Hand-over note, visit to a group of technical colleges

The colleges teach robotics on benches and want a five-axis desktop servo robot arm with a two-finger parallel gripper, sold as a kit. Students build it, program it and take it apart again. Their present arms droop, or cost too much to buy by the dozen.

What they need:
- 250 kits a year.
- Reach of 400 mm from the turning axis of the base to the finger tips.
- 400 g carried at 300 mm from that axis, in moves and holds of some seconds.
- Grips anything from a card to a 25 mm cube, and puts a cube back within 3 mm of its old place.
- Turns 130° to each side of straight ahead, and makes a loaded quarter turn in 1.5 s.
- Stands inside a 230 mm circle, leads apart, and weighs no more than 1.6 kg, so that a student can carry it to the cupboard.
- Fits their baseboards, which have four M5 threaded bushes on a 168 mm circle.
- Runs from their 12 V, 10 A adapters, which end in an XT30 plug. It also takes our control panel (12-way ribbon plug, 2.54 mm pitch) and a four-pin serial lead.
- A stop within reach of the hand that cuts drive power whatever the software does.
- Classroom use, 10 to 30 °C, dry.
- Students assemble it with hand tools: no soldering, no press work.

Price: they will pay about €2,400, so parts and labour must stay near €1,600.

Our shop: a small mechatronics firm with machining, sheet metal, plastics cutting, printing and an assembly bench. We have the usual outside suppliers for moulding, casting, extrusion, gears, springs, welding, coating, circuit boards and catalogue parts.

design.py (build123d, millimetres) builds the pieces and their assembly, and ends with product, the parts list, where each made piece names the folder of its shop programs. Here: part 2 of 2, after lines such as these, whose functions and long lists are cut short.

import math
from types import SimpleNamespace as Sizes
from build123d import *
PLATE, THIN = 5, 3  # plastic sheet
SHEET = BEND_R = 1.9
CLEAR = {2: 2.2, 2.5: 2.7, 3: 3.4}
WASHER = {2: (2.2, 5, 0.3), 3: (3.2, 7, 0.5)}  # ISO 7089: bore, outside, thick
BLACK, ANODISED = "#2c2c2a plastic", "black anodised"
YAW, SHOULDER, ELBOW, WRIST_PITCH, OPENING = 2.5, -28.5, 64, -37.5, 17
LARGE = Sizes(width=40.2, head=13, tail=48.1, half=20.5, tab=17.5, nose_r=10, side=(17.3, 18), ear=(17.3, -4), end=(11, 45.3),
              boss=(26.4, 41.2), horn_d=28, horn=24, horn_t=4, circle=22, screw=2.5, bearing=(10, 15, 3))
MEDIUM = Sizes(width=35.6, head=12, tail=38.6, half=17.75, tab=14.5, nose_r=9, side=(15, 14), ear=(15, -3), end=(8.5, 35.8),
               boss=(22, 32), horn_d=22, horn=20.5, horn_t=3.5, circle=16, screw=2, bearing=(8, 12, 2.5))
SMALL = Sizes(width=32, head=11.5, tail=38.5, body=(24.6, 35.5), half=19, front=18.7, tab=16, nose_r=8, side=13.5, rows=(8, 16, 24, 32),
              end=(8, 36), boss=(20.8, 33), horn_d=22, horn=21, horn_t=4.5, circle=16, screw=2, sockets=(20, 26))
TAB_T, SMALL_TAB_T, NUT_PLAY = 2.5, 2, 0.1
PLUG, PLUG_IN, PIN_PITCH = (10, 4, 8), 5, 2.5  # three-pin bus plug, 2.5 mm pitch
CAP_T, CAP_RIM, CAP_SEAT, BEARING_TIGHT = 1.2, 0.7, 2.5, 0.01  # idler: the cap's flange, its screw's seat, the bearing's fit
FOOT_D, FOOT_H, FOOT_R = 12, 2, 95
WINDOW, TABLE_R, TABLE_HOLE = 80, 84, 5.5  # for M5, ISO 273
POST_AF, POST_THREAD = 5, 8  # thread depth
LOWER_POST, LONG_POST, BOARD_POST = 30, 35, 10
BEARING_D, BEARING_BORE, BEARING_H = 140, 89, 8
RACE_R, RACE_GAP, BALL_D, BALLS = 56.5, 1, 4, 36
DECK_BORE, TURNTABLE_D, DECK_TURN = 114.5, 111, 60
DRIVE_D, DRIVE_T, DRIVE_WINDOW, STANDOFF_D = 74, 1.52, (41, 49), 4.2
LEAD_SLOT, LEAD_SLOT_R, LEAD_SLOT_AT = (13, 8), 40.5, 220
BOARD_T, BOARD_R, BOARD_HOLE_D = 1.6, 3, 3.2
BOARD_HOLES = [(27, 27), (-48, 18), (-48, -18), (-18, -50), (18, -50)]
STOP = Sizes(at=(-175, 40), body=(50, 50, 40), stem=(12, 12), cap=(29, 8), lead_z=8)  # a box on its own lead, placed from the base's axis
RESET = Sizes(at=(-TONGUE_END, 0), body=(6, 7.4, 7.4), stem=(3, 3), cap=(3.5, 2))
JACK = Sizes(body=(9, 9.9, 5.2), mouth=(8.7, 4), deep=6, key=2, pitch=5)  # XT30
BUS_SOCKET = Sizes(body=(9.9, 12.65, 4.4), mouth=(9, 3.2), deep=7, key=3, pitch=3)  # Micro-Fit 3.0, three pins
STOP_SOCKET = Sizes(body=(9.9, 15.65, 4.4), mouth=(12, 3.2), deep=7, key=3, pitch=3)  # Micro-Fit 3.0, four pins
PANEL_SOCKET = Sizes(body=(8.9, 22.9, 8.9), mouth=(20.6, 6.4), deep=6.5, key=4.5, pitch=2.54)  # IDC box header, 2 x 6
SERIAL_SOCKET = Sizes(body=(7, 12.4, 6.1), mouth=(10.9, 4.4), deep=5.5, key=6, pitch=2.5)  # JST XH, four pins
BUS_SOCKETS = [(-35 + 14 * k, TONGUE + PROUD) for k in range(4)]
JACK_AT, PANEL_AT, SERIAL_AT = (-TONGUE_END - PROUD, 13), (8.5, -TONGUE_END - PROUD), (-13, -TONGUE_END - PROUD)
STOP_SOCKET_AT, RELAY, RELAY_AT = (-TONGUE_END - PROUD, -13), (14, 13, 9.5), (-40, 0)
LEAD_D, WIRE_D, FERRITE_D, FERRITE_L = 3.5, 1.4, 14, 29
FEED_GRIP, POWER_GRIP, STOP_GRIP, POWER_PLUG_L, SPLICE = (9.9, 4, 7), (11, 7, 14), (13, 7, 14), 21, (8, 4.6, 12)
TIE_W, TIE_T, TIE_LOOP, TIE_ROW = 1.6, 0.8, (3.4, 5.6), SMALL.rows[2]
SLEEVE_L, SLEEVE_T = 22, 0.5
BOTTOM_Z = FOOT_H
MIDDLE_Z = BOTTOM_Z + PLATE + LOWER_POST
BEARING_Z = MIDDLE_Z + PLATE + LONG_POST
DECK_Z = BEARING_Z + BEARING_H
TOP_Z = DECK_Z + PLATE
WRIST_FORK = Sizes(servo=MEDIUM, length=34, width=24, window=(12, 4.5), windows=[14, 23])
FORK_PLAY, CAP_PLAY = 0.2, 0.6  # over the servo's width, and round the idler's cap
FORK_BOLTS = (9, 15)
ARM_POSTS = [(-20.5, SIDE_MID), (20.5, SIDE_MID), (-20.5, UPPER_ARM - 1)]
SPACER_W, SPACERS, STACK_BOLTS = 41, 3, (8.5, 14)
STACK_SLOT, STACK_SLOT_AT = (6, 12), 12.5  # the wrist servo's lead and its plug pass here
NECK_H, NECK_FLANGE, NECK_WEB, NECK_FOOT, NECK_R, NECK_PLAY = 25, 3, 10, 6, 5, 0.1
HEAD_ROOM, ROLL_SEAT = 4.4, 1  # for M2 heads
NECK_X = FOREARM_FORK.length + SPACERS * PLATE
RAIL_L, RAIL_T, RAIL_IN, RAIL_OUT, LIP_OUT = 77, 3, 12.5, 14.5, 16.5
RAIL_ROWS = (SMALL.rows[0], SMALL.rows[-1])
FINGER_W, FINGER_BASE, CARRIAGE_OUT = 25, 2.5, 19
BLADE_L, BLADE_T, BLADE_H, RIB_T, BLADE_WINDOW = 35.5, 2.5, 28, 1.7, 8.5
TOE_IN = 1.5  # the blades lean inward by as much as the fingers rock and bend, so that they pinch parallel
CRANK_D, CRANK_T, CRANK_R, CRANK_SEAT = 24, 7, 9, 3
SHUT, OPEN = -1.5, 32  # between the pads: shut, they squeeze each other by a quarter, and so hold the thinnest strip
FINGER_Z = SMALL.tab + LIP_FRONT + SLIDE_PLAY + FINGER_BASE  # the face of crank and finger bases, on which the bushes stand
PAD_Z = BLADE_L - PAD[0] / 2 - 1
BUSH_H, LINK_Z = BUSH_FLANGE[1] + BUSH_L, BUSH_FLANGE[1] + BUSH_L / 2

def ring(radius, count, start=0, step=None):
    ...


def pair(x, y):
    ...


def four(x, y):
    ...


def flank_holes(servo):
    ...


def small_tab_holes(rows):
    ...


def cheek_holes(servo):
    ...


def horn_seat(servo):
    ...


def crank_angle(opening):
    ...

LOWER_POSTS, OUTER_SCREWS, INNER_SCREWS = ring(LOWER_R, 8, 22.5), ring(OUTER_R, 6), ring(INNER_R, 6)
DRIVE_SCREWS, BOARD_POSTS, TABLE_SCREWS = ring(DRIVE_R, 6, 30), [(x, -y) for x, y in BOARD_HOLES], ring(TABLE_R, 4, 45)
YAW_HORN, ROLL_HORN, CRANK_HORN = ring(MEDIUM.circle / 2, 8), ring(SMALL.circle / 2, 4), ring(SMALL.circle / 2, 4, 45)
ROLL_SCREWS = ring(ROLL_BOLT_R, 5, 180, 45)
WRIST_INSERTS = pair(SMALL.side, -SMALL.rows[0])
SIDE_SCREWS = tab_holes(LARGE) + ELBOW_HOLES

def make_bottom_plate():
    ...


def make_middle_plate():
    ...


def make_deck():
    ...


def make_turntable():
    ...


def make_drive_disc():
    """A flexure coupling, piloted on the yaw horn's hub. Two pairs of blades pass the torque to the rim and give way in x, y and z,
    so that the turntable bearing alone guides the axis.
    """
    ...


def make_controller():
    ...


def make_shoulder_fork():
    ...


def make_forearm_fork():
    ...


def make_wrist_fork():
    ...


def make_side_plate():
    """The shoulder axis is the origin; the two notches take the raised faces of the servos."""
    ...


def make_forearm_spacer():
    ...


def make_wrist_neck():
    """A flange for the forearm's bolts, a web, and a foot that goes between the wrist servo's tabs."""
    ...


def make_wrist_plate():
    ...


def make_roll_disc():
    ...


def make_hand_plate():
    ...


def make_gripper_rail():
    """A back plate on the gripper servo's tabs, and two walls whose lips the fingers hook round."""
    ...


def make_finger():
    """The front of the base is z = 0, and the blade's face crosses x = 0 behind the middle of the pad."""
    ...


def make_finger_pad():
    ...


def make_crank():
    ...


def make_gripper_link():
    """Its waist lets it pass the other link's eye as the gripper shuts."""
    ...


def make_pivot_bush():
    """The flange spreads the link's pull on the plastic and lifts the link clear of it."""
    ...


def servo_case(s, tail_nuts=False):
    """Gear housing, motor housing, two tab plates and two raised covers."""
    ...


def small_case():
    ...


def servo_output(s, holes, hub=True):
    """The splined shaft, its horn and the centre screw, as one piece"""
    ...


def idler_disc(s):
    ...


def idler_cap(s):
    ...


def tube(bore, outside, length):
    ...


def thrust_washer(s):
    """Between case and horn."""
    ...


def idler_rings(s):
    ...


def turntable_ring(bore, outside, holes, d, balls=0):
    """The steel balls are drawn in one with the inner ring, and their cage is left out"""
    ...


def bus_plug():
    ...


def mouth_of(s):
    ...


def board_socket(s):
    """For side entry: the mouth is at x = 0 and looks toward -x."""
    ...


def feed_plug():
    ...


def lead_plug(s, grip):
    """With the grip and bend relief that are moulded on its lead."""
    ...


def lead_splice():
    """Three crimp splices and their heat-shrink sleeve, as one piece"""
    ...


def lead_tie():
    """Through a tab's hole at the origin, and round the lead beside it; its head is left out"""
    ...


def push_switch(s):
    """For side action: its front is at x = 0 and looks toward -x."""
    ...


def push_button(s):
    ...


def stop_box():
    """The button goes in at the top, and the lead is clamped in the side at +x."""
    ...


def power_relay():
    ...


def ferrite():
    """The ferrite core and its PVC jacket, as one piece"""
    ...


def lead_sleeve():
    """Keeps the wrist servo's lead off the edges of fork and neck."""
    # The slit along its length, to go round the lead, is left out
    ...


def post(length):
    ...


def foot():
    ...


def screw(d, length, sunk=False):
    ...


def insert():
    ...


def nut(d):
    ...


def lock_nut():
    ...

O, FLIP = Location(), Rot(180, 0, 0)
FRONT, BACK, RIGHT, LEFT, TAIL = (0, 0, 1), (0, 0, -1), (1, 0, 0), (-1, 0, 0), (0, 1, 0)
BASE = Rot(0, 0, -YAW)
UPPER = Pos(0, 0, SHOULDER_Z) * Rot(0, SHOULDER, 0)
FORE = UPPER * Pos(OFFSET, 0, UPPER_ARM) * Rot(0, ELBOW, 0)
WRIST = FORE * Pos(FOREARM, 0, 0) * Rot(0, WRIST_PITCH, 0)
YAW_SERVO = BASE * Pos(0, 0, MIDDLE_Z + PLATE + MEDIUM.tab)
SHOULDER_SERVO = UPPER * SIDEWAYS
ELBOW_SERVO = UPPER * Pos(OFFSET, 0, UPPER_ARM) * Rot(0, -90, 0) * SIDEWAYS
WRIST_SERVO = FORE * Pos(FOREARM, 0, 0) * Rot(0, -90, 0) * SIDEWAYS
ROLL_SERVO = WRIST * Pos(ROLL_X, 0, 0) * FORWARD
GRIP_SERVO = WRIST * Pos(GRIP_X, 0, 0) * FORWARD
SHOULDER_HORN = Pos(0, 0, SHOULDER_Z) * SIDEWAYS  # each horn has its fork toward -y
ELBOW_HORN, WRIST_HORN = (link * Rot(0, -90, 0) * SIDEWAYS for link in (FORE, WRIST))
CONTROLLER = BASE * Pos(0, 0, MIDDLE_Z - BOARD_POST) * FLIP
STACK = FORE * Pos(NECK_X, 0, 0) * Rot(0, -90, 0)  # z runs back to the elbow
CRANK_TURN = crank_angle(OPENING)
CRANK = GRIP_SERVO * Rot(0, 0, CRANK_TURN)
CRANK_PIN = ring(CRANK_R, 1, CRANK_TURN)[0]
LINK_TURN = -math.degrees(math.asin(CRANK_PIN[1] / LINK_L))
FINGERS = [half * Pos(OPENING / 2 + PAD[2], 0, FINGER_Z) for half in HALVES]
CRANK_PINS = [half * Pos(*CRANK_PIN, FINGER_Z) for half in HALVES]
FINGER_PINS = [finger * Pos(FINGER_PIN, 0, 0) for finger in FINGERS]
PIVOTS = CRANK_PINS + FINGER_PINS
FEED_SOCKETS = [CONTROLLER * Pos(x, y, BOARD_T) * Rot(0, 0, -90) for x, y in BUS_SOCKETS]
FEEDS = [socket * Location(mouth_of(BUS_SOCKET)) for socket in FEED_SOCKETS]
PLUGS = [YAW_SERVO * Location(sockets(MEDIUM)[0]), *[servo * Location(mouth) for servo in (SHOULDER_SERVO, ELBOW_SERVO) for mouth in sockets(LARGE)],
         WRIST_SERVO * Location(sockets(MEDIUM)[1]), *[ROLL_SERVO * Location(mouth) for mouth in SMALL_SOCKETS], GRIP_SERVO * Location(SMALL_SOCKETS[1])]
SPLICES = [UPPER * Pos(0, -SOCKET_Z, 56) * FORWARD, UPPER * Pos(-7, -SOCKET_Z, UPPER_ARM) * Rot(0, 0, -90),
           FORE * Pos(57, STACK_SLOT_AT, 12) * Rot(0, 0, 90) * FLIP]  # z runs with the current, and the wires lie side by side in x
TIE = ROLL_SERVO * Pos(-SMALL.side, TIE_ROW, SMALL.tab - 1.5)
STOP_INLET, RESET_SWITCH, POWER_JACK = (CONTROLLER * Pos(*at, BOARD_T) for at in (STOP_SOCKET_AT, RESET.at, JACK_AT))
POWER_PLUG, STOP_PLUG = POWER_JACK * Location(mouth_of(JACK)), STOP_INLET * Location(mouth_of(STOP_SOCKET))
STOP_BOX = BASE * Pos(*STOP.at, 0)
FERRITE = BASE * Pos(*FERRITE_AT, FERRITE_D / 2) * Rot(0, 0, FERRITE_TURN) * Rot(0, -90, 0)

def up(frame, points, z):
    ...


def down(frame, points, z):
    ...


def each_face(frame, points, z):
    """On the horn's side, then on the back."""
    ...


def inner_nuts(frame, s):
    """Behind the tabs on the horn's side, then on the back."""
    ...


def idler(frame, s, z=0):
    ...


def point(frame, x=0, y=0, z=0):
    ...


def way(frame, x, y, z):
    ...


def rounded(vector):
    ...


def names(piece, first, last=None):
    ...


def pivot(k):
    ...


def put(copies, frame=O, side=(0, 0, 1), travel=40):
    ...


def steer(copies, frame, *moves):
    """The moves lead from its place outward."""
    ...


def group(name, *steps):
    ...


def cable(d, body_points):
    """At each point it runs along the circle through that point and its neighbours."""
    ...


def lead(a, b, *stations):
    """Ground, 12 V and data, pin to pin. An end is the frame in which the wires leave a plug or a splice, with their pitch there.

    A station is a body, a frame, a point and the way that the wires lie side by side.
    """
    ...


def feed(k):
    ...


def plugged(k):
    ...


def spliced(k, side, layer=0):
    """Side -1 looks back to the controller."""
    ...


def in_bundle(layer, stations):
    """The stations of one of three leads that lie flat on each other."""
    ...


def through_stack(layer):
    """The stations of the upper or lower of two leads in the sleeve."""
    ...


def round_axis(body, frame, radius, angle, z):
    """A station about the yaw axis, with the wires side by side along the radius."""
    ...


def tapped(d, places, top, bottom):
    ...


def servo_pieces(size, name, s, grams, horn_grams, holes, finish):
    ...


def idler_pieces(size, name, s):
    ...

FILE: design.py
def post_piece(length):
    ends = [(0, POST_THREAD), (length, length - POST_THREAD)] if length > 2 * POST_THREAD else [(length, 0)]
    return {"bought": f"hexagon spacer M3 x {length}, {POST_AF} across flats, female both ends", "finish": ANODISED, "material": "aluminium 6061-T6",
            "threads": [thread for mouth, floor in ends for thread in tapped(3, [(0, 0)], mouth, floor)]}


def made(material, finish, *pieces):
    return {name: {"folder": name.lower().replace(" ", "_"), "material": material, "finish": finish} for name in pieces}


def standard(finish, **sizes):
    return {name: {"bought": size.replace("_M", " M").replace("_", "."), "finish": finish} for size, pieces in sizes.items() for name in pieces}


def fit_idler(size, k, screw_number, frame):
    """The bearing is pressed into its disc; cap and screw clamp it to the servo's back."""
    return [group(f"{size} idler {k}", {"put": [f"{size} idler disc-{k}"]},
                  put([f"{size} idler bearing outer ring-{k}", f"{size} idler bearing inner ring-{k}"], frame, BACK)),
            put(f"@{size} idler {k}", frame, BACK), put(f"{size} idler cap-{k}", frame, BACK), put(f"Idler screw-{screw_number}", frame, BACK)]


def load_nuts(piece, first, frame):
    """Side nuts slide in from the sides, tail nuts from the tail."""
    numbers = lambda *ks: [f"{piece}-{first + 4 * face + k}" for face in range(2) for k in ks]
    return [put(numbers(0), frame, LEFT), put(numbers(1), frame, RIGHT), put(numbers(2, 3), frame, TAIL)]


def load_side_nuts(piece, first, rows, frame):
    return [put(names(piece, first, first + 2 * rows - 1)[k::2], frame, side) for k, side in enumerate((LEFT, RIGHT))]


def drive(joint, case, stall, speed):
    """A servo gives a fifth of its stall torque for good, and more for short holds; the speed is that without load."""
    piece, number = case.split("-")
    return {"joint": joint, "by": [case, f"{piece} horn-{number}"], "rated": stall / 5, "peak": stall, "speed": speed, "brake": False}


def hinge(name, on, moves, frame, axis, span=None, now=0):
    return {"name": name, "type": "hinge", "on": on, "moves": moves, "at": rounded(point(frame)), "axis": rounded(way(frame, *axis)),
            **({"range": [round(v - now, 2) for v in span]} if span else {})}


if __name__ == "__main__":
    large_case, medium_case, little_case = servo_case(LARGE, tail_nuts=True), servo_case(MEDIUM), small_case()
    large_horn, medium_horn, little_horn = servo_output(LARGE, 8), servo_output(MEDIUM, 8), servo_output(SMALL, 4, hub=False)
    large_disc, large_cap, (large_inner, large_outer) = idler_disc(LARGE), idler_cap(LARGE), idler_rings(LARGE)
    medium_inner, medium_outer = idler_rings(MEDIUM)
    large_washer, medium_washer = thrust_washer(LARGE), thrust_washer(MEDIUM)
    lower_post, long_post, board_post, side_plate, spacer = post(LOWER_POST), post(LONG_POST), post(BOARD_POST), make_side_plate(), make_forearm_spacer()
    finger, pad, link, bush = make_finger(), make_finger_pad(), make_gripper_link(), make_pivot_bush()
    plug, socket, board_plug, splice = bus_plug(), board_socket(BUS_SOCKET), feed_plug(), lead_splice()
    bumper, ring_foot, standoff = foot(), tube(TABLE_HOLE, FOOT_D, FOOT_H), tube(3, STANDOFF_D, BEARING_H)
    m2 = {length: screw(2, length) for length in (5, 8, 10, 12)}
    m25 = {length: screw(2.5, length) for length in (5, 10)}
    m3 = {length: screw(3, length) for length in (6, 10, 12, 20, 25)}
    sunk, nuts, locking = screw(3, 12, sunk=True), {d: nut(d) for d in (2, 2.5)}, lock_nut()
    heat_set, washers = insert(), {d: tube(*WASHER[d]) for d in WASHER}

    assembly = Compound(children=[
        BASE * Pos(0, 0, BOTTOM_Z) * make_bottom_plate(),  # Bottom plate-1
        *[p * bumper for p in up(BASE, ring(FOOT_R, 8, 22.5), BOTTOM_Z)],  # Foot
        *[p * ring_foot for p in down(BASE, TABLE_SCREWS, BOTTOM_Z)],  # Ring foot
        *[p * lower_post for p in up(BASE, LOWER_POSTS, BOTTOM_Z + PLATE)],  # Lower post
        *[p * sunk for p in down(BASE, LOWER_POSTS, BOTTOM_Z)],  # Bottom screw
        BASE * Pos(0, 0, MIDDLE_Z) * make_middle_plate(),  # Middle plate-1
        *[p * m3[10] for p in up(BASE, LOWER_POSTS + BOARD_POSTS, MIDDLE_Z + PLATE) + down(BASE, OUTER_SCREWS, MIDDLE_Z)],  # Post screw
        *[p * board_post for p in up(BASE, BOARD_POSTS, MIDDLE_Z - BOARD_POST)],  # Board post
        CONTROLLER * make_controller(),  # Controller-1
        *[p * m3[6] for p in up(CONTROLLER, BOARD_HOLES, BOARD_T)],  # Board screw
        POWER_JACK * board_socket(JACK),  # Power jack-1
        *[p * socket for p in FEED_SOCKETS],  # Bus socket
        CONTROLLER * Pos(*PANEL_AT, BOARD_T) * Rot(0, 0, 90) * board_socket(PANEL_SOCKET),  # Panel socket-1
        CONTROLLER * Pos(*SERIAL_AT, BOARD_T) * Rot(0, 0, 90) * board_socket(SERIAL_SOCKET),  # Serial socket-1
        STOP_INLET * board_socket(STOP_SOCKET),  # Stop socket-1
        CONTROLLER * Pos(*RELAY_AT, BOARD_T) * power_relay(),  # Power relay-1
        STOP_BOX * stop_box(),  # Stop box-1
        STOP_BOX * Pos(0, 0, STOP.body[2]) * push_button(STOP),  # Stop button-1
        RESET_SWITCH * push_switch(RESET),  # Reset switch-1
        RESET_SWITCH * Location(mouth_of(RESET)) * push_button(RESET),  # Reset button-1
        POWER_PLUG * lead_plug(JACK, POWER_GRIP),  # Power plug-1
        STOP_PLUG * lead_plug(STOP_SOCKET, STOP_GRIP),  # Stop plug-1
        FERRITE * ferrite(),  # Ferrite sleeve-1
        *[p * board_plug for p in FEEDS],  # Feed plug
        *[p * splice for p in SPLICES],  # Lead splice
        *[p * plug for p in PLUGS],  # Bus plug
        TIE * lead_tie(),  # Lead tie-1
        *[p * medium_case for p in (YAW_SERVO, WRIST_SERVO)],  # Medium servo
        *[p * Pos(0, 0, horn_seat(MEDIUM)) * medium_washer for p in (YAW_SERVO, WRIST_SERVO)],  # Medium thrust washer
        *[p * medium_horn for p in (Pos(YAW_SERVO.position), WRIST_HORN)],  # Medium servo horn
        *[p * m25[10] for p in down(BASE, flank_holes(MEDIUM), MIDDLE_Z)],  # Yaw servo screw
        *[p * nuts[2.5] for p in up(YAW_SERVO, flank_holes(MEDIUM), TAB_T - MEDIUM.tab)],  # Yaw servo nut
        *[p * long_post for p in up(BASE, OUTER_SCREWS, MIDDLE_Z + PLATE)],  # Long post
        BASE * Pos(0, 0, BEARING_Z) * turntable_ring(2 * RACE_R + RACE_GAP, BEARING_D, OUTER_SCREWS, CLEAR[3]),  # Turntable bearing outer ring-1
        BASE * Pos(0, 0, DECK_Z) * Rot(0, 0, DECK_TURN) * make_deck(),  # Deck-1
        *[p * m3[20] for p in up(BASE, OUTER_SCREWS, TOP_Z)],  # Deck screw

        Pos(0, 0, BEARING_Z) * turntable_ring(BEARING_BORE, 2 * RACE_R - RACE_GAP, INNER_SCREWS, 3, BALLS),  # Turntable bearing inner ring-1
        Pos(0, 0, BEARING_Z) * make_drive_disc(),  # Drive disc-1
        *[p * standoff for p in up(O, DRIVE_SCREWS, BEARING_Z)],  # Drive standoff
        *[p * m2[5] for p in up(O, YAW_HORN, BEARING_Z + DRIVE_T)],  # Yaw horn screw
        Pos(0, 0, DECK_Z) * make_turntable(),  # Turntable-1
        *[p * m3[12] for p in up(O, INNER_SCREWS + DRIVE_SCREWS, TOP_Z)],  # Turntable screw
        Pos(0, 0, TOP_Z) * make_shoulder_fork(),  # Shoulder fork-1
        *[p * m3[12] for p in up(O, four(*FORK_BOLTS), TOP_Z + SHEET)],  # Fork screw
        *[p * washers[3] for p in down(O, four(*FORK_BOLTS), DECK_Z)],  # Fork washer
        *[p * locking for p in down(O, four(*FORK_BOLTS), DECK_Z - WASHER[3][2])],  # Fork nut

        *[p * large_case for p in (SHOULDER_SERVO, ELBOW_SERVO)],  # Large servo
        *[p * Pos(0, 0, horn_seat(LARGE)) * large_washer for p in (SHOULDER_SERVO, ELBOW_SERVO)],  # Large thrust washer
        *[p * large_horn for p in (SHOULDER_HORN, ELBOW_HORN)],  # Large servo horn
        *[idler(p, LARGE) * large_disc for p in (SHOULDER_HORN, ELBOW_HORN)],  # Large idler disc
        *[idler(p, LARGE, -LARGE.bearing[2]) * large_outer for p in (SHOULDER_HORN, ELBOW_HORN)],  # Large idler bearing outer ring
        *[idler(p, LARGE, -LARGE.bearing[2]) * large_inner for p in (SHOULDER_SERVO, ELBOW_SERVO)],  # Large idler bearing inner ring
        *[idler(p, LARGE) * large_cap for p in (SHOULDER_SERVO, ELBOW_SERVO)],  # Large idler cap
        *[idler(p, s, CAP_T - CAP_SEAT) * m3[10] for p, s in ((SHOULDER_SERVO, LARGE), (ELBOW_SERVO, LARGE), (WRIST_SERVO, MEDIUM))],  # Idler screw
        *[p * m25[5] for horn in (SHOULDER_HORN, ELBOW_HORN) for p in each_face(horn, cheek_holes(LARGE), LARGE.horn + FORK_PLAY / 2 + SHEET)],  # Large horn screw
        *[SHOULDER_SERVO * Pos(0, 0, z) * side_plate for z in (LARGE.tab, -LARGE.tab - PLATE)],  # Side plate
        *[p * long_post for p in up(SHOULDER_SERVO, ARM_POSTS, -LARGE.tab)],  # Long post
        *[p * m3[10] for p in each_face(SHOULDER_SERVO, ARM_POSTS, LARGE.tab + PLATE)],  # Arm post screw
        *[p * m25[10] for p in each_face(SHOULDER_SERVO, SIDE_SCREWS, LARGE.tab + PLATE)],  # Side plate screw
        *[p * nuts[2.5] for servo in (SHOULDER_SERVO, ELBOW_SERVO) for p in inner_nuts(servo, LARGE)],  # Large servo nut

        STACK * Pos(0, 0, SPACERS * PLATE) * make_forearm_fork(),  # Forearm fork-1
        *[STACK * Pos(0, 0, k * PLATE) * spacer for k in range(SPACERS)],  # Forearm spacer
        FORE * Pos(NECK_X, 0, 0) * Rot(0, 0, -90) * make_wrist_neck(),  # Wrist neck-1
        STACK * Pos(0, STACK_SLOT_AT, -NECK_FLANGE - 1) * lead_sleeve(),  # Lead sleeve-1
        *[p * m3[25] for p in up(STACK, four(*STACK_BOLTS), SPACERS * PLATE + SHEET)],  # Forearm bolt
        *[p * locking for p in down(STACK, four(*STACK_BOLTS), -NECK_FLANGE)],  # Forearm nut
        *[p * m25[10] for p in each_face(WRIST_SERVO, pair(*MEDIUM.end), MEDIUM.tab)],  # Neck screw
        idler(WRIST_HORN, MEDIUM) * idler_disc(MEDIUM),  # Medium idler disc-1
        idler(WRIST_HORN, MEDIUM, -MEDIUM.bearing[2]) * medium_outer,  # Medium idler bearing outer ring-1
        idler(WRIST_SERVO, MEDIUM, -MEDIUM.bearing[2]) * medium_inner,  # Medium idler bearing inner ring-1
        idler(WRIST_SERVO, MEDIUM) * idler_cap(MEDIUM),  # Medium idler cap-1

        WRIST * Pos(WRIST_FORK.length, 0, 0) * Rot(0, -90, 0) * make_wrist_fork(),  # Wrist fork-1
        *[p * m2[5] for p in each_face(WRIST_HORN, cheek_holes(MEDIUM), MEDIUM.horn + FORK_PLAY / 2 + SHEET)],  # Wrist horn screw
        ROLL_SERVO * Pos(0, 0, -SMALL.tab - PLATE) * make_wrist_plate(),  # Wrist plate-1
        *[p * heat_set for p in down(ROLL_SERVO, WRIST_INSERTS, -SMALL.tab - PLATE)],  # Wrist insert
        *[p * m2[5] for p in down(ROLL_SERVO, WRIST_INSERTS, -SMALL.tab - PLATE - SHEET)],  # Wrist plate screw
        *[p * m2[12] for p in down(ROLL_SERVO, small_tab_holes(SMALL.rows[:1]), -SMALL.tab - PLATE - SHEET)],  # Wrist fork screw
        *[p * little_case for p in (ROLL_SERVO, GRIP_SERVO)],  # Small servo
        *[p * little_horn for p in (ROLL_SERVO, CRANK * Rot(0, 0, 45))],  # Small servo horn
        *[p * m2[10] for servo, rows in ((ROLL_SERVO, SMALL.rows[1:]), (GRIP_SERVO, SMALL.rows)) for p in down(servo, small_tab_holes(rows), -SMALL.tab - PLATE)],  # Small servo screw
        *[p * nuts[2] for servo in (ROLL_SERVO, GRIP_SERVO) for p in up(servo, small_tab_holes(SMALL.rows), SMALL_TAB_T - SMALL.tab)],  # Small servo nut

        ROLL_SERVO * Pos(0, 0, SMALL.horn) * make_roll_disc(),  # Roll disc-1
        *[p * m2[8] for p in up(ROLL_SERVO, ROLL_HORN, SMALL.horn + PLATE - ROLL_SEAT)],  # Roll horn screw
        *[p * heat_set for p in up(ROLL_SERVO, ROLL_SCREWS, SMALL.horn + PLATE)],  # Roll insert
        GRIP_SERVO * Pos(0, 0, -SMALL.tab - PLATE) * make_hand_plate(),  # Hand plate-1
        *[p * m2[8] for p in up(GRIP_SERVO, ROLL_SCREWS, -SMALL.tab)],  # Hand plate screw
        GRIP_SERVO * Pos(0, 0, SMALL.tab) * make_gripper_rail(),  # Gripper rail-1
        *[p * m2[8] for p in up(GRIP_SERVO, small_tab_holes(RAIL_ROWS), SMALL.tab + RAIL_T)],  # Rail screw
        *[p * nuts[2] for p in down(GRIP_SERVO, small_tab_holes(RAIL_ROWS), SMALL.tab - SMALL_TAB_T)],  # Rail nut
        CRANK * Pos(0, 0, SMALL.horn) * make_crank(),  # Crank-1
        *[p * m2[8] for p in up(CRANK, CRANK_HORN, FINGER_Z - CRANK_SEAT)],  # Crank screw
        *[p * finger for p in FINGERS],  # Finger
        *[p * Pos(0, 0, PAD_Z) * Rot(0, -90 - TOE_IN, 0) * pad for p in FINGERS],  # Finger pad
        *[p * Pos(0, 0, LINK_Z - THIN / 2) * Rot(0, 0, LINK_TURN) * link for p in CRANK_PINS],  # Gripper link
        *[p * heat_set for p in PIVOTS],  # Pivot insert
        *[p * bush for p in PIVOTS],  # Pivot bush
        *[p * Pos(0, 0, BUSH_H) * washers[2] for p in PIVOTS],  # Pivot washer
        *[p * Pos(0, 0, BUSH_H + WASHER[2][2]) * m2[8] for p in PIVOTS],  # Pivot screw
    ])

    X, Y, Z, NEAR = RIGHT, TAIL, FRONT, (0, -1, 0)
    large_bearing = {"bought": "aluminium turntable ball bearing 89 x 140 x 8", "finish": "grey anodised", "material": "aluminium 6061-T6"}
    plastic, dark_plastic = ({"finish": finish, "material": "PA6"} for finish in ("white plastic", BLACK))
    stop = {"bought": "latching emergency-stop button in a box 50 x 50 x 40, two direct-opening break contacts 1 A"}
    reset = {"bought": "tactile switch 6 x 6 for boards, side action"}
    on_board = ["Power jack-1", *names("Bus socket", 1, 4), "Panel socket-1", "Serial socket-1", "Stop socket-1", "Power relay-1", "Reset switch-1"]
    # From the middle plate a rolling loop under the bearing pays out the yaw range, and an S behind the fork the shoulder's
    trunk = [("base", BASE, (-15, -44.5, MIDDLE_Z - 1), NEAR), ("base", BASE, (-15.5, -44.5, MIDDLE_Z + PLATE), NEAR),
             *[round_axis("base", BASE, *at) for at in ((48, 241, 50), (50, 215, 51), (51, 185, 50), (51, 163, 50), (50, 152, 54), (49, 152, 63),
                                                       (48, 163, 67), (45, 185, 67))],
             *[round_axis("turntable", O, *at) for at in ((42, 206, 68), (LEAD_SLOT_R, LEAD_SLOT_AT - 2, BEARING_Z), (LEAD_SLOT_R, LEAD_SLOT_AT, TOP_Z))],
             ("turntable", O, (-29, -25, 106), (-2, -1, 0)), ("turntable", O, (-31, -15, 117), LEFT), ("turntable", O, (-34, -2, 110), LEFT),
             ("turntable", O, (-36, 11, 106), LEFT), ("upper arm", UPPER, (-36, 18, 12), (-3, -1, 1)), ("upper arm", UPPER, (-33, 9, 28), (-3, -1, -1)),
             ("upper arm", UPPER, (-33, -6, 39), (-1, -1, -1)), ("upper arm", UPPER, (-32, -12, 52), (-1, -3, 0)), ("upper arm", UPPER, (-26, -12, 62), NEAR)]
    slide = [(SHUT - OPENING) / 2, (OPEN - OPENING) / 2]
    shut, wide = (round(crank_angle(w) - CRANK_TURN, 1) for w in (SHUT + 6, OPEN - 0.5))

    product = {
        "name": "Desktop five-axis servo robot arm with parallel gripper",
        "yearly": 250,
        "pieces": {
            **made("ABS", BLACK, "Bottom plate", "Middle plate", "Deck", "Turntable", "Side plate", "Forearm spacer", "Wrist plate", "Roll disc", "Hand plate"),
            **made("aluminium 5052-H32", ANODISED, "Shoulder fork", "Forearm fork", "Wrist fork"),
            **made("aluminium 6061-T6", ANODISED, "Wrist neck"),
            **made("aluminium 7075-T6", ANODISED, "Drive disc"),
            **made("PA12", BLACK, "Finger"),
            **made("acetal (POM)", BLACK, "Gripper rail", "Crank", "Gripper link"),
            **made("brass C360", "nickel", "Pivot bush"),
            **made("foam", "#45423a foam", "Finger pad"),
            **made("FR4", "green", "Controller"),
            **servo_pieces("Large", "MX-64T smart servo 12 V 6.0 N m, 200:1 spur gears, 12-bit absolute encoder", LARGE, 126, 9, 8, "aluminium"),
            **servo_pieces("Medium", "MX-28T smart servo 12 V 2.5 N m, 193:1 spur gears, 12-bit absolute encoder", MEDIUM, 72, 5, 8, "aluminium"),
            **servo_pieces("Small", "AX-12A smart servo 12 V 1.5 N m, 254:1 spur gears, potentiometer", SMALL, 55, 3, 4, BLACK),
            **idler_pieces("Large", "HN05-I101", LARGE),
            **idler_pieces("Medium", "HN07-I101", MEDIUM),
            "Turntable bearing outer ring": large_bearing,
            "Turntable bearing inner ring": {**large_bearing, "threads": tapped(3, INNER_SCREWS, BEARING_H, 0)},  # ordered with tapped holes
            "Lower post": post_piece(LOWER_POST), "Long post": post_piece(LONG_POST), "Board post": post_piece(BOARD_POST),
            "Bus plug": {"bought": "three-pin bus plug 2.5 mm pitch, 3 A", **plastic},
            "Feed plug": {"bought": "Micro-Fit 3.0 three-pin latching plug, 7 A", **dark_plastic},
            "Bus socket": {"bought": "Micro-Fit 3.0 three-pin socket, side entry, 7 A", **dark_plastic},
            "Panel socket": {"bought": "IDC box header 2 x 6, 2.54 mm pitch, side entry", **dark_plastic},
            "Serial socket": {"bought": "JST XH four-pin socket, side entry", **plastic},
            "Stop box": {**stop, "finish": "yellow plastic", "material": "ABS", "grams": 90},  # with the 2.5 m lead, 45 g
            "Stop button": {**stop, "finish": "red plastic", "material": "PC", "grams": 5},
            "Stop socket": {"bought": "Micro-Fit 3.0 four-pin socket, side entry", **dark_plastic},
            "Stop plug": {"bought": "Micro-Fit 3.0 four-pin latching plug on a 2.5 m lead", "finish": "black rubber", "material": "PVC"},
            "Power relay": {"bought": "relay for boards, 12 V coil, 20 A make contact", **dark_plastic, "grams": 4},
            "Reset switch": {**reset, **dark_plastic}, "Reset button": {**reset, **dark_plastic},
            "Power jack": {"bought": "XT30 socket for boards, side entry, 15 A", "finish": "yellow plastic", "material": "PA6"},
            "Power plug": {"bought": "XT30 plug on the lead of a 12 V 10 A adapter", "finish": "black rubber", "material": "PVC"},
            "Lead splice": {"bought": "three crimp splices for 0.5 mm2 wire in a heat-shrink sleeve, 7 A", "finish": "black rubber", "material": "PVC"},
            "Lead tie": {"bought": "miniature cable tie 1.6 x 70", **dark_plastic},
            "Lead sleeve": {"bought": "slit silicone sleeve 9 x 0.5, 22 long", "finish": "black rubber", "material": "silicone"},
            "Ferrite sleeve": {"bought": "moulded ferrite sleeve 14 x 29", "finish": BLACK, "material": "PVC", "grams": 10},
            "Ring foot": {"bought": "self-adhesive rubber washer 5.5 x 12 x 2", "finish": "black rubber", "material": "rubber"},  # under the table screws
            **standard("black rubber", **{"FOOT 12x2": ["Foot"]}),
            # The hardened 400-series kind (type SO4), as plain steel or stainless standoffs don't clinch in 7075-T6
            "Drive standoff": {"bought": "STANDOFF M3x8", "finish": "stainless steel", "material": "stainless steel 420"},
            **standard("brass", INSERT_M2x4=["Wrist insert", "Roll insert", "Pivot insert"]),
            # Screws without a lock nut have a dry nylon patch on the thread, as liquid thread lock would crack the ABS
            **standard("blackened steel", ISO10642_M3x12=["Bottom screw"], ISO4762_M3x6=["Board screw"], ISO4762_M3x10=["Post screw", "Arm post screw"],
                       ISO4762_M3x12=["Turntable screw"], ISO4762_M3x20=["Deck screw"], ISO4762_M2x8=["Hand plate screw"]),
            **standard("zinc steel", ISO4762_M3x10=["Idler screw"], ISO4762_M3x12=["Fork screw"], ISO4762_M3x25=["Forearm bolt"],
                       ISO4762_M2_5x5=["Large horn screw"], ISO4762_M2_5x10=["Yaw servo screw", "Side plate screw", "Neck screw"],
                       ISO4762_M2x5=["Yaw horn screw", "Wrist horn screw", "Wrist plate screw"], ISO4762_M2x8=["Roll horn screw", "Rail screw", "Crank screw", "Pivot screw"],
                       ISO4762_M2x10=["Small servo screw"], ISO4762_M2x12=["Wrist fork screw"],
                       ISO10511_M3=["Fork nut", "Forearm nut"], ISO4032_M2_5=["Yaw servo nut", "Large servo nut"],
                       ISO4032_M2=["Small servo nut", "Rail nut"], ISO7089_M3=["Fork washer"], ISO7089_M2=["Pivot washer"]),
        },
        "bodies": {
            "base": ["Bottom plate-1"],
            "turntable": ["Turntable-1", "Turntable bearing inner ring-1", "Medium servo horn-1", "Drive disc-1", "Shoulder fork-1",
                          "Large servo horn-1", "Large idler disc-1", "Large idler bearing outer ring-1", *names("Drive standoff", 1, 6),
                          *names("Yaw horn screw", 1, 8), *names("Turntable screw", 1, 12), *names("Fork screw", 1, 4), *names("Fork nut", 1, 4),
                          *names("Fork washer", 1, 4), *names("Large horn screw", 1, 10)],
            "upper arm": [*names("Side plate", 1, 2), *names("Large servo", 1, 2), *names("Large thrust washer", 1, 2), *names("Large idler bearing inner ring", 1, 2),
                          *names("Large idler cap", 1, 2), *names("Idler screw", 1, 2), *names("Long post", 7, 9), *names("Arm post screw", 1, 6),
                          *names("Side plate screw", 1, 16), *names("Large servo nut", 1, 16), *names("Bus plug", 2, 5), *names("Lead splice", 1, 2)],
            "forearm": ["Forearm fork-1", "Wrist neck-1", "Lead sleeve-1", "Large servo horn-2", "Large idler disc-2", "Large idler bearing outer ring-2", "Medium servo-2",
                        "Medium thrust washer-2", "Medium idler bearing inner ring-1", "Medium idler cap-1", "Idler screw-3", *names("Large horn screw", 11, 20),
                        *names("Forearm spacer", 1, SPACERS), *names("Forearm bolt", 1, 4), *names("Forearm nut", 1, 4), *names("Neck screw", 1, 4),
                        "Bus plug-6", "Lead splice-3"],
            "wrist": ["Wrist fork-1", "Wrist plate-1", "Medium servo horn-2", "Medium idler disc-1", "Medium idler bearing outer ring-1", "Small servo-1",
                      *names("Wrist horn screw", 1, 10), *names("Wrist insert", 1, 2), *names("Wrist plate screw", 1, 2), *names("Wrist fork screw", 1, 2),
                      *names("Small servo screw", 1, 6), *names("Small servo nut", 1, 8), *names("Bus plug", 7, 8), "Lead tie-1"],
            "hand": ["Gripper rail-1", "Small servo horn-1", "Roll disc-1", "Hand plate-1", "Small servo-2", "Bus plug-9", *names("Roll horn screw", 1, 4),
                     *names("Roll insert", 1, 5), *names("Hand plate screw", 1, 5), *names("Small servo screw", 7, 14), *names("Small servo nut", 9, 16),
                     *names("Rail screw", 1, 4), *names("Rail nut", 1, 4)],
            "crank": ["Crank-1", "Small servo horn-2", *names("Crank screw", 1, 4), *pivot(1), *pivot(2)],
            **{f"link {k}": [f"Gripper link-{k}"] for k in (1, 2)},
            **{f"finger {k}": [f"Finger-{k}", f"Finger pad-{k}", *pivot(k + 2)] for k in (1, 2)},
        },
        "joins": [
            *[[foot_copy, "Bottom plate-1", "glue"] for foot_copy in names("Foot", 1, 8) + names("Ring foot", 1, 4)],
            *[[f"Finger pad-{k}", f"Finger-{k}", "glue"] for k in (1, 2)],
            *[[part, "Controller-1", "solder"] for part in on_board],
            *[[part, "Drive disc-1", "press"] for part in names("Drive standoff", 1, 6)],
            # The inserts are melted in
            *[[part, host, "press"] for piece, count, host in (("Wrist insert", 2, "Wrist plate-1"), ("Roll insert", 5, "Roll disc-1"))
              for part in names(piece, 1, count)],
            *[[f"Pivot insert-{k}", host, "press"] for k, host in enumerate(("Crank-1", "Crank-1", "Finger-1", "Finger-2"), 1)],
            *[[f"{size} idler bearing outer ring-{k}", f"{size} idler disc-{k}", "press"] for size, k in (("Large", 1), ("Large", 2), ("Medium", 1))],
            ["Lead sleeve-1", "Wrist neck-1", "press"],  # by the spring of the silicone
            # Its sprung contacts hold the power plug, and a latch each bus, feed or stop plug; all pull out by hand
            ["Power plug-1", "Power jack-1", "press"], ["Stop plug-1", "Stop socket-1", "press"], *[[f"Feed plug-{k}", f"Bus socket-{k}", "press"] for k in range(1, 5)],
            *[[f"Bus plug-{k}", servo, "press"] for k, servo in enumerate(
                ["Medium servo-1", *["Large servo-1"] * 2, *["Large servo-2"] * 2, "Medium servo-2", *["Small servo-1"] * 2, "Small servo-2"], 1)],
            ["Lead tie-1", "Small servo-1", "tie"],
        ],
        # The ranges are limits stored in the servos. Within them the hand can meet the base or the table, which a program must avoid;
        # the controller refuses poses that strike the base, and slows the arm near the table.
        "joints": [
            hinge("yaw", "base", "turntable", Pos(0, 0, BEARING_Z), Z, (-150, 150), YAW),
            hinge("shoulder", "turntable", "upper arm", UPPER, Y, (-90, 90), SHOULDER),
            hinge("elbow", "upper arm", "forearm", FORE, Y, (-90, 90), ELBOW),
            hinge("wrist pitch", "forearm", "wrist", WRIST, Y, (-100, 100), WRIST_PITCH),
            hinge("wrist roll", "wrist", "hand", ROLL_SERVO * Pos(0, 0, SMALL.horn), Z, (-150, 150)),
            hinge("grip", "hand", "crank", GRIP_SERVO * Pos(0, 0, SMALL.horn), Z, (crank_angle(OPEN), crank_angle(SHUT)), CRANK_TURN),
            *[hinge(f"link {k}", "crank", f"link {k}", pin * Pos(0, 0, LINK_Z), Z) for k, pin in enumerate(CRANK_PINS, 1)],
            *[{"name": f"finger {k}", "type": "slide", "on": "hand", "moves": f"finger {k}", "at": rounded(point(pin, z=-FINGER_BASE)),
               "axis": rounded(way(pin, *X)), "range": slide} for k, pin in enumerate(FINGER_PINS, 1)],
        ],
        "loops": [{"between": [f"link {k}", f"finger {k}"], "at": rounded(point(pin, z=LINK_Z)), "axis": rounded(way(pin, *Z))} for k, pin in enumerate(FINGER_PINS, 1)],
        "drives": [drive("yaw", "Medium servo-1", 2.5, 330), drive("shoulder", "Large servo-1", 6.0, 378), drive("elbow", "Large servo-2", 6.0, 378),
                   drive("wrist pitch", "Medium servo-2", 2.5, 330), drive("wrist roll", "Small servo-1", 1.5, 354), drive("grip", "Small servo-2", 1.5, 354)],
        # The payload is rated at 300 mm, for moves and holds of some seconds; 0.2 kg at most can be held there for good, and the servos
        # report their load and heat. For the rated payload, and for long reach, the user screws the base down through its four M5 table holes.
        "tools": [{"on": "Finger-1", "at": rounded(point(FINGERS[0], z=BLADE_L / 2)), "payload_kg": 0.4}],
        # Supply: 12 V 10 A from the adapter, by the lead with the ferrite sleeve, to the jack and a slow 10 A fuse on the controller.
        # Servo rail, 12 V: a relay and a transistor pass it in series. One break contact of the stop feeds the relay's coil, the other lies in the
        # transistor's gate drive, so that the button or a pulled stop plug opens both; the panel and the processor can cut it too. It feeds four branches of 0.5 mm2 wire, each from a 7 A bus socket and a slow fuse in a holder:
        #   feed plug 1, elbow, 4.1 A at stall, fuse 5 A: spliced to both 3 A sockets of the servo
        #   feed plug 2, yaw, 1.4 A, fuse 3 A
        #   feed plug 3, wrist, fuse 3 A, which passes 4.4 A for seconds: spliced to one plug for pitch, 1.4 A, and one for roll and gripper, 1.5 A each
        #   feed plug 4, shoulder, 4.1 A, fuse 5 A: spliced to both sockets
        # The adapter carries the three pitch drives at stall together, 9.6 A; the controller staggers starts to keep the sum under 10 A.
        # 5 V rail, 0.1 A, from the controller's regulator, live when stopped: processor, the stop's signal, bus pull-up and the separate control panel.
        # Each servo holds its own bridge and position sensor, and is reached by the data wire of its lead. There are no brakes or fans.
        # The ties that hold the leads to posts and windows are left out
        "cables": [
            cable(LEAD_D, [("base", p) for p in (point(POWER_PLUG, z=POWER_PLUG_L), point(POWER_PLUG, z=POWER_PLUG_L + 1), point(BASE, -101, -16, 17), point(BASE, -106, -26, 8),
                                                 *[point(FERRITE, z=z) for z in (-FERRITE_L / 2, 2 - FERRITE_L / 2, FERRITE_L / 2 - 2, FERRITE_L / 2)],
                                                 point(BASE, -147, -61, 5), point(BASE, -154, -74, 2))]),
            # The stop's lead is 2.5 m long and drawn short; in use the box stands outside the arm's reach
            cable(LEAD_D, [("base", p) for p in (point(STOP_PLUG, z=POWER_PLUG_L), point(STOP_PLUG, z=POWER_PLUG_L + 1), point(BASE, -108, 19, 20), point(BASE, -130, 34, 11),
                                                 *[point(STOP_BOX, STOP.body[0] / 2 + k, 0, STOP.lead_z) for k in (3, 0, -3)])]),
            # Yaw
            *lead(feed(2), plugged(1), ("base", BASE, (-19, -37, 26), X), ("base", BASE, (-15.5, -39, MIDDLE_Z - 1), X), ("base", BASE, (-15.5, -38.5, MIDDLE_Z + PLATE), X),
                  ("base", BASE, (-20, -30, 49), (2, 0, 1)), ("base", BASE, (-26, 0, 51), (1, 0, 3)), ("base", BASE, (-29, 23, 58), Z), ("base", BASE, (-22, 30, 59), Z)),
            # Shoulder
            *lead(feed(4), spliced(1, -1, 1), ("base", BASE, (4, -40, 23), (2, -1, 0)), ("base", BASE, (-7, -44.5, 26), NEAR), *in_bundle(-1, trunk),
                  ("upper arm", UPPER, (-15, -6, 60))),
            *lead(spliced(1, -1, -1), plugged(2), ("upper arm", UPPER, (-14, -3, 52)), ("upper arm", UPPER, (-17, -3, 42))),
            *lead(spliced(1, 1), plugged(3), ("upper arm", UPPER, (14, -3, 54), (1, 2, 1)), ("upper arm", UPPER, (19, -3, 46), (3, 0, 1)),
                  ("upper arm", UPPER, (18, -3, 35), (1, -2, 0))),
            # Elbow
            *lead(feed(1), spliced(2, -1, -1), ("base", BASE, (-32, -40, 23), (2, 1, 0)), ("base", BASE, (-22, -44.5, 26), Y), *in_bundle(1, trunk),
                  ("upper arm", UPPER, (-15, -10, 67)), ("upper arm", UPPER, (-2, -6, 70)), ("upper arm", UPPER, (3, -6, 80)), ("upper arm", UPPER, (-6, -5, 105)),
                  ("upper arm", UPPER, (-8, -3, 124))),
            *lead(spliced(2, -1, 1), plugged(4), ("upper arm", UPPER, (-4, -3, 129), (1, 2, 1)), ("upper arm", UPPER, (3, -3, 123), (1, 0, 3)),
                  ("upper arm", UPPER, (13, -3, 124), (0, -2, 1))),
            *lead(spliced(2, 1), plugged(5), ("upper arm", UPPER, (-4, -3, 156)), ("upper arm", UPPER, (6, -3, 159))),
            # Wrist
            *lead(feed(3), spliced(3, -1), ("base", BASE, (-8, -38, 22), (3, -1, 0)), ("base", BASE, (-13, -44.5, 27), (1, -3, 0)), *in_bundle(0, trunk),
                  ("upper arm", UPPER, (-15, -11, 64)), ("upper arm", UPPER, (2, -13, 66)), ("upper arm", UPPER, (12, -13, 77)), ("upper arm", UPPER, (12, -12, 100), (1, 2, 0)),
                  ("upper arm", UPPER, (14, -2, 111), X), ("upper arm", UPPER, (19, 8, 104), (2, 0, 1)), ("upper arm", UPPER, (29, 7, 96), (1, 2, 1)),
                  ("upper arm", UPPER, (41, 0, 104)), ("forearm", FORE, (37, 0, 3)),
                  ("forearm", FORE, (36, 4, 25)), ("forearm", FORE, (45, 7, 35)), ("forearm", FORE, (55, 11, 27))),
            *lead(spliced(3, 1, 1), plugged(6), *through_stack(1), ("forearm", FORE, (96, 13, 5), (-1, 3, 1)), ("forearm", FORE, (100, 6, 16), (-1, 0, 1)),
                  ("forearm", FORE, (110, -2, 17), (0, -1, 1))),

            *lead(spliced(3, 1, -1), plugged(7), *through_stack(-1), ("forearm", FORE, (96, 13, -5)), ("forearm", FORE, (100, 6, -17)), ("forearm", FORE, (105, -4, -26)),
                  ("forearm", FORE, (116, -6, -32)), ("forearm", FORE, (132, -5, -27)), ("wrist", WRIST, (14, 0, -21)), ("wrist", WRIST, (25, 0, -5)),
                  ("wrist", WRIST, (25, 0, 14))),
            # The gripper's lead follows the roll servo to the tie; the loop from there pays out the roll range, behind the hand plate
            *lead(plugged(8), plugged(9), *[("wrist", WRIST, at, across) for at, across in (
                      ((26, 7, 27), (1, 2, 2)), ((27, 16, 25), (-2, -1, 3)), ((41, 19, 22), Z), ((64, 19, 24), Z), ((74, 15, 30), (0, 1, 3)),
                      ((74, -1, 36), (0, 1, 3)), ((75, -15, 36), (2, -3, 2)), ((71.5, -18.5, 31), (3, -1, 0)))],
                  ("wrist", TIE, (WIRE_D / 2 - TIE_T - TIE_LOOP[0] + 0.2, 0, 0), Z), *[("wrist", WRIST, at, across) for at, across in (
                      ((70, -20, 15), (3, -2, -1)), ((60, -26, 9), (3, 0, -1)), ((50, -26, -3), (2, 1, -3)), ((47, -33, -12), X), ((48, -40, -10), (3, 1, 1)),
                      ((53, -41, 0), X), ((61, -35, 11), (1, 3, -2)), ((77, -18, 23), (1, 1, -2)))], ("hand", WRIST, (75, -5.5, 26), (1, 0, 3))),
        ],
        "order": [
            {"put": ["Bottom plate-1"]}, put(names("Foot", 1, 8) + names("Ring foot", 1, 4), side=BACK),
            put(names("Lower post", 1, 8)), put(names("Bottom screw", 1, 8), side=BACK),
            group("yaw servo", {"put": ["Medium servo-1", "Medium thrust washer-1", "Medium servo horn-1"]}, *load_side_nuts("Yaw servo nut", 1, 2, YAW_SERVO)),
            group("controller", {"put": ["Controller-1"]}, put(on_board + ["Reset button-1"], CONTROLLER)),
            group("middle", {"put": ["Middle plate-1"]}, put("@yaw servo"), put(names("Yaw servo screw", 1, 4), side=BACK), put(names("Long post", 1, 6)),
                  put(names("Post screw", 14, 19), side=BACK), put(names("Board post", 1, 5), side=BACK), put(names("Post screw", 9, 13)),
                  put("@controller", side=BACK), put(names("Board screw", 1, 5), side=BACK)),
            put("@middle"), put(names("Post screw", 1, 8)),
            group("drive disc", {"put": ["Drive disc-1"]}, put(names("Drive standoff", 1, 6), side=BACK)),
            put("@drive disc"), put(names("Yaw horn screw", 1, 8)),
            put(["Turntable bearing outer ring-1", "Turntable bearing inner ring-1"]), put("Deck-1"), put(names("Deck screw", 1, 6)),
            group("turntable", {"put": ["Turntable-1"]}, put("Shoulder fork-1"), put(names("Fork screw", 1, 4)),
                  put(names("Fork washer", 1, 4), side=BACK), put(names("Fork nut", 1, 4), side=BACK)),
            put("@turntable"), put(names("Turntable screw", 1, 12)),

            *[group(name, {"put": [f"Large servo-{k}", f"Large thrust washer-{k}", f"Large servo horn-{k}"]}, *fit_idler("Large", k, k, frame),
                    *load_nuts("Large servo nut", 8 * k - 7, frame))
              for k, name, frame in ((1, "shoulder servo", SHOULDER_SERVO), (2, "elbow servo", ELBOW_SERVO))],
            group("upper arm", {"put": ["Side plate-2"]}, put("@shoulder servo", SHOULDER_SERVO), put("@elbow servo", SHOULDER_SERVO),
                  put(names("Long post", 7, 9), SHOULDER_SERVO), put(names("Side plate screw", 9, 16) + names("Arm post screw", 4, 6), SHOULDER_SERVO, BACK),
                  put("Side plate-1", SHOULDER_SERVO), put(names("Side plate screw", 1, 8) + names("Arm post screw", 1, 3), SHOULDER_SERVO)),
            put("@upper arm", travel=60),
            put(names("Large horn screw", 1, 5), SHOULDER_HORN), put(names("Large horn screw", 6, 10), SHOULDER_HORN, BACK),

            group("wrist servo", {"put": ["Medium servo-2", "Medium thrust washer-2", "Medium servo horn-2"]}, *fit_idler("Medium", 1, 3, WRIST_SERVO)),
            group("forearm", {"put": ["Forearm fork-1"]}, *[put(f"Forearm spacer-{k}", FORE, X) for k in range(SPACERS, 0, -1)], put("Wrist neck-1", FORE, X),
                  put(names("Forearm bolt", 1, 4), FORE, LEFT, 100),
                  *[steer(names("Forearm nut", 1, 4)[k::2], FORE, (7, 0, 0), (0, 0, z)) for k, z in enumerate((-30, 30))],
                  put("@wrist servo", FORE, X),
                  put(names("Neck screw", 1, 2), WRIST_SERVO), put(names("Neck screw", 3, 4), WRIST_SERVO, BACK)),
            put("@forearm", FORE, X, 60),
            put(names("Large horn screw", 11, 15), ELBOW_HORN), put(names("Large horn screw", 16, 20), ELBOW_HORN, BACK),

            group("wrist plate", {"put": ["Wrist plate-1"]}, put(names("Wrist insert", 1, 2), ROLL_SERVO, BACK)),
            group("wrist", {"put": ["Small servo-1", "Small servo horn-1"]}, *load_side_nuts("Small servo nut", 1, 4, ROLL_SERVO),
                  put("@wrist plate", ROLL_SERVO, BACK), put(names("Small servo screw", 1, 6), ROLL_SERVO, BACK), put("Wrist fork-1", ROLL_SERVO, BACK),
                  put(names("Wrist fork screw", 1, 2) + names("Wrist plate screw", 1, 2), ROLL_SERVO, BACK, 60)),
            put("@wrist", WRIST, X, 60),
            put(names("Wrist horn screw", 1, 5), WRIST_HORN), put(names("Wrist horn screw", 6, 10), WRIST_HORN, BACK),

            group("roll disc", {"put": ["Roll disc-1"]}, put(names("Roll insert", 1, 5), ROLL_SERVO)),
            put("@roll disc", ROLL_SERVO), put(names("Roll horn screw", 1, 4), ROLL_SERVO),
            group("gripper servo", {"put": ["Small servo-2", "Small servo horn-2"]}, *load_side_nuts("Small servo nut", 9, 4, GRIP_SERVO),
                  *load_side_nuts("Rail nut", 1, 2, GRIP_SERVO), put("Hand plate-1", GRIP_SERVO, BACK),
                  put(names("Small servo screw", 7, 14), GRIP_SERVO, BACK)),
            put("@gripper servo", GRIP_SERVO), put(names("Hand plate screw", 1, 5), GRIP_SERVO, travel=60),
            put("Gripper rail-1", GRIP_SERVO), put(names("Rail screw", 1, 4), GRIP_SERVO),
            group("crank", {"put": ["Crank-1"]}, put(names("Pivot insert", 1, 2), GRIP_SERVO)),
            put("@crank", GRIP_SERVO), put(names("Crank screw", 1, 4), GRIP_SERVO),
            *[step for k, f in enumerate(FINGERS, 1) for step in (
                group(f"finger {k}", {"put": [f"Finger-{k}"]}, put(f"Pivot insert-{k + 2}", f, travel=50), put(f"Finger pad-{k}", f, LEFT)),
                put(f"@finger {k}", f, X, 70))],
            put(names("Pivot bush", 1, 4), GRIP_SERVO, travel=50),
            *[steer([f"Gripper link-{k}"], f, (0, 0, BUSH_H), (0, -CRANK_PIN[1] / 2, 0), (50, 0, 0)) for k, f in enumerate(FINGERS, 1)],
            put(names("Pivot washer", 1, 4), GRIP_SERVO, travel=50), put(names("Pivot screw", 1, 4), GRIP_SERVO, travel=50),

            # The leads are threaded and plugged last, and come out again without a screw being turned
            *[steer([f"Feed plug-{k}"], BASE, (0, -BUS_SOCKET.deep - 1, 0), (0, 0, -8), (-x, -20, 0), (0, -50, 0)) for k, (x, _) in enumerate(BUS_SOCKETS, 1)],
            *[steer([f"Bus plug-{k}"], p, (0, 0, PLUG_IN + 0.5), (0, 8 if k < 7 else -25, 0), *[(0, 0, 50)] * (k == 4)) for k, p in enumerate(PLUGS, 1)],
            steer(["Lead sleeve-1"], FORE, (-SLEEVE_L - 4, 0, 0), (0, 0, 40)),
            put("Lead splice-1", UPPER, LEFT), put("Lead splice-2", UPPER), put("Lead splice-3", FORE), {"put": ["Lead tie-1"], "in_place": "tied"},
            put("Stop plug-1", STOP_PLUG, travel=80), put(["Stop box-1", "Stop button-1"]),
            put("Power plug-1", POWER_PLUG, travel=80), put("Ferrite sleeve-1"),  # both come moulded on the adapter's lead
        ],
        "show": [
            {"move": {"yaw": -45, "grip": wide}, "seconds": 0.8},
            {"move": {"shoulder": 33, "elbow": -33, "wrist pitch": 92}, "seconds": 1.2},
            {"move": {"grip": shut}, "seconds": 0.4},
            {"move": {"shoulder": 5, "elbow": -80, "wrist pitch": 85}, "seconds": 0.9},
            {"move": {"yaw": 110, "wrist roll": 90}, "seconds": 1.3},
            {"move": {"shoulder": 33, "elbow": -33, "wrist pitch": 92}, "seconds": 0.9},
            {"move": {"grip": wide}, "seconds": 0.4},
            {"move": {"yaw": 0, "shoulder": 0, "elbow": 0, "wrist pitch": 0, "wrist roll": 0, "grip": 0}, "seconds": 1.3},
        ],
        "spec": {"grams": 1500, "volts": 12, "watts": 120, "mates": [["Bottom plate-1", f"PCD {2 * TABLE_R}"]]},
    }
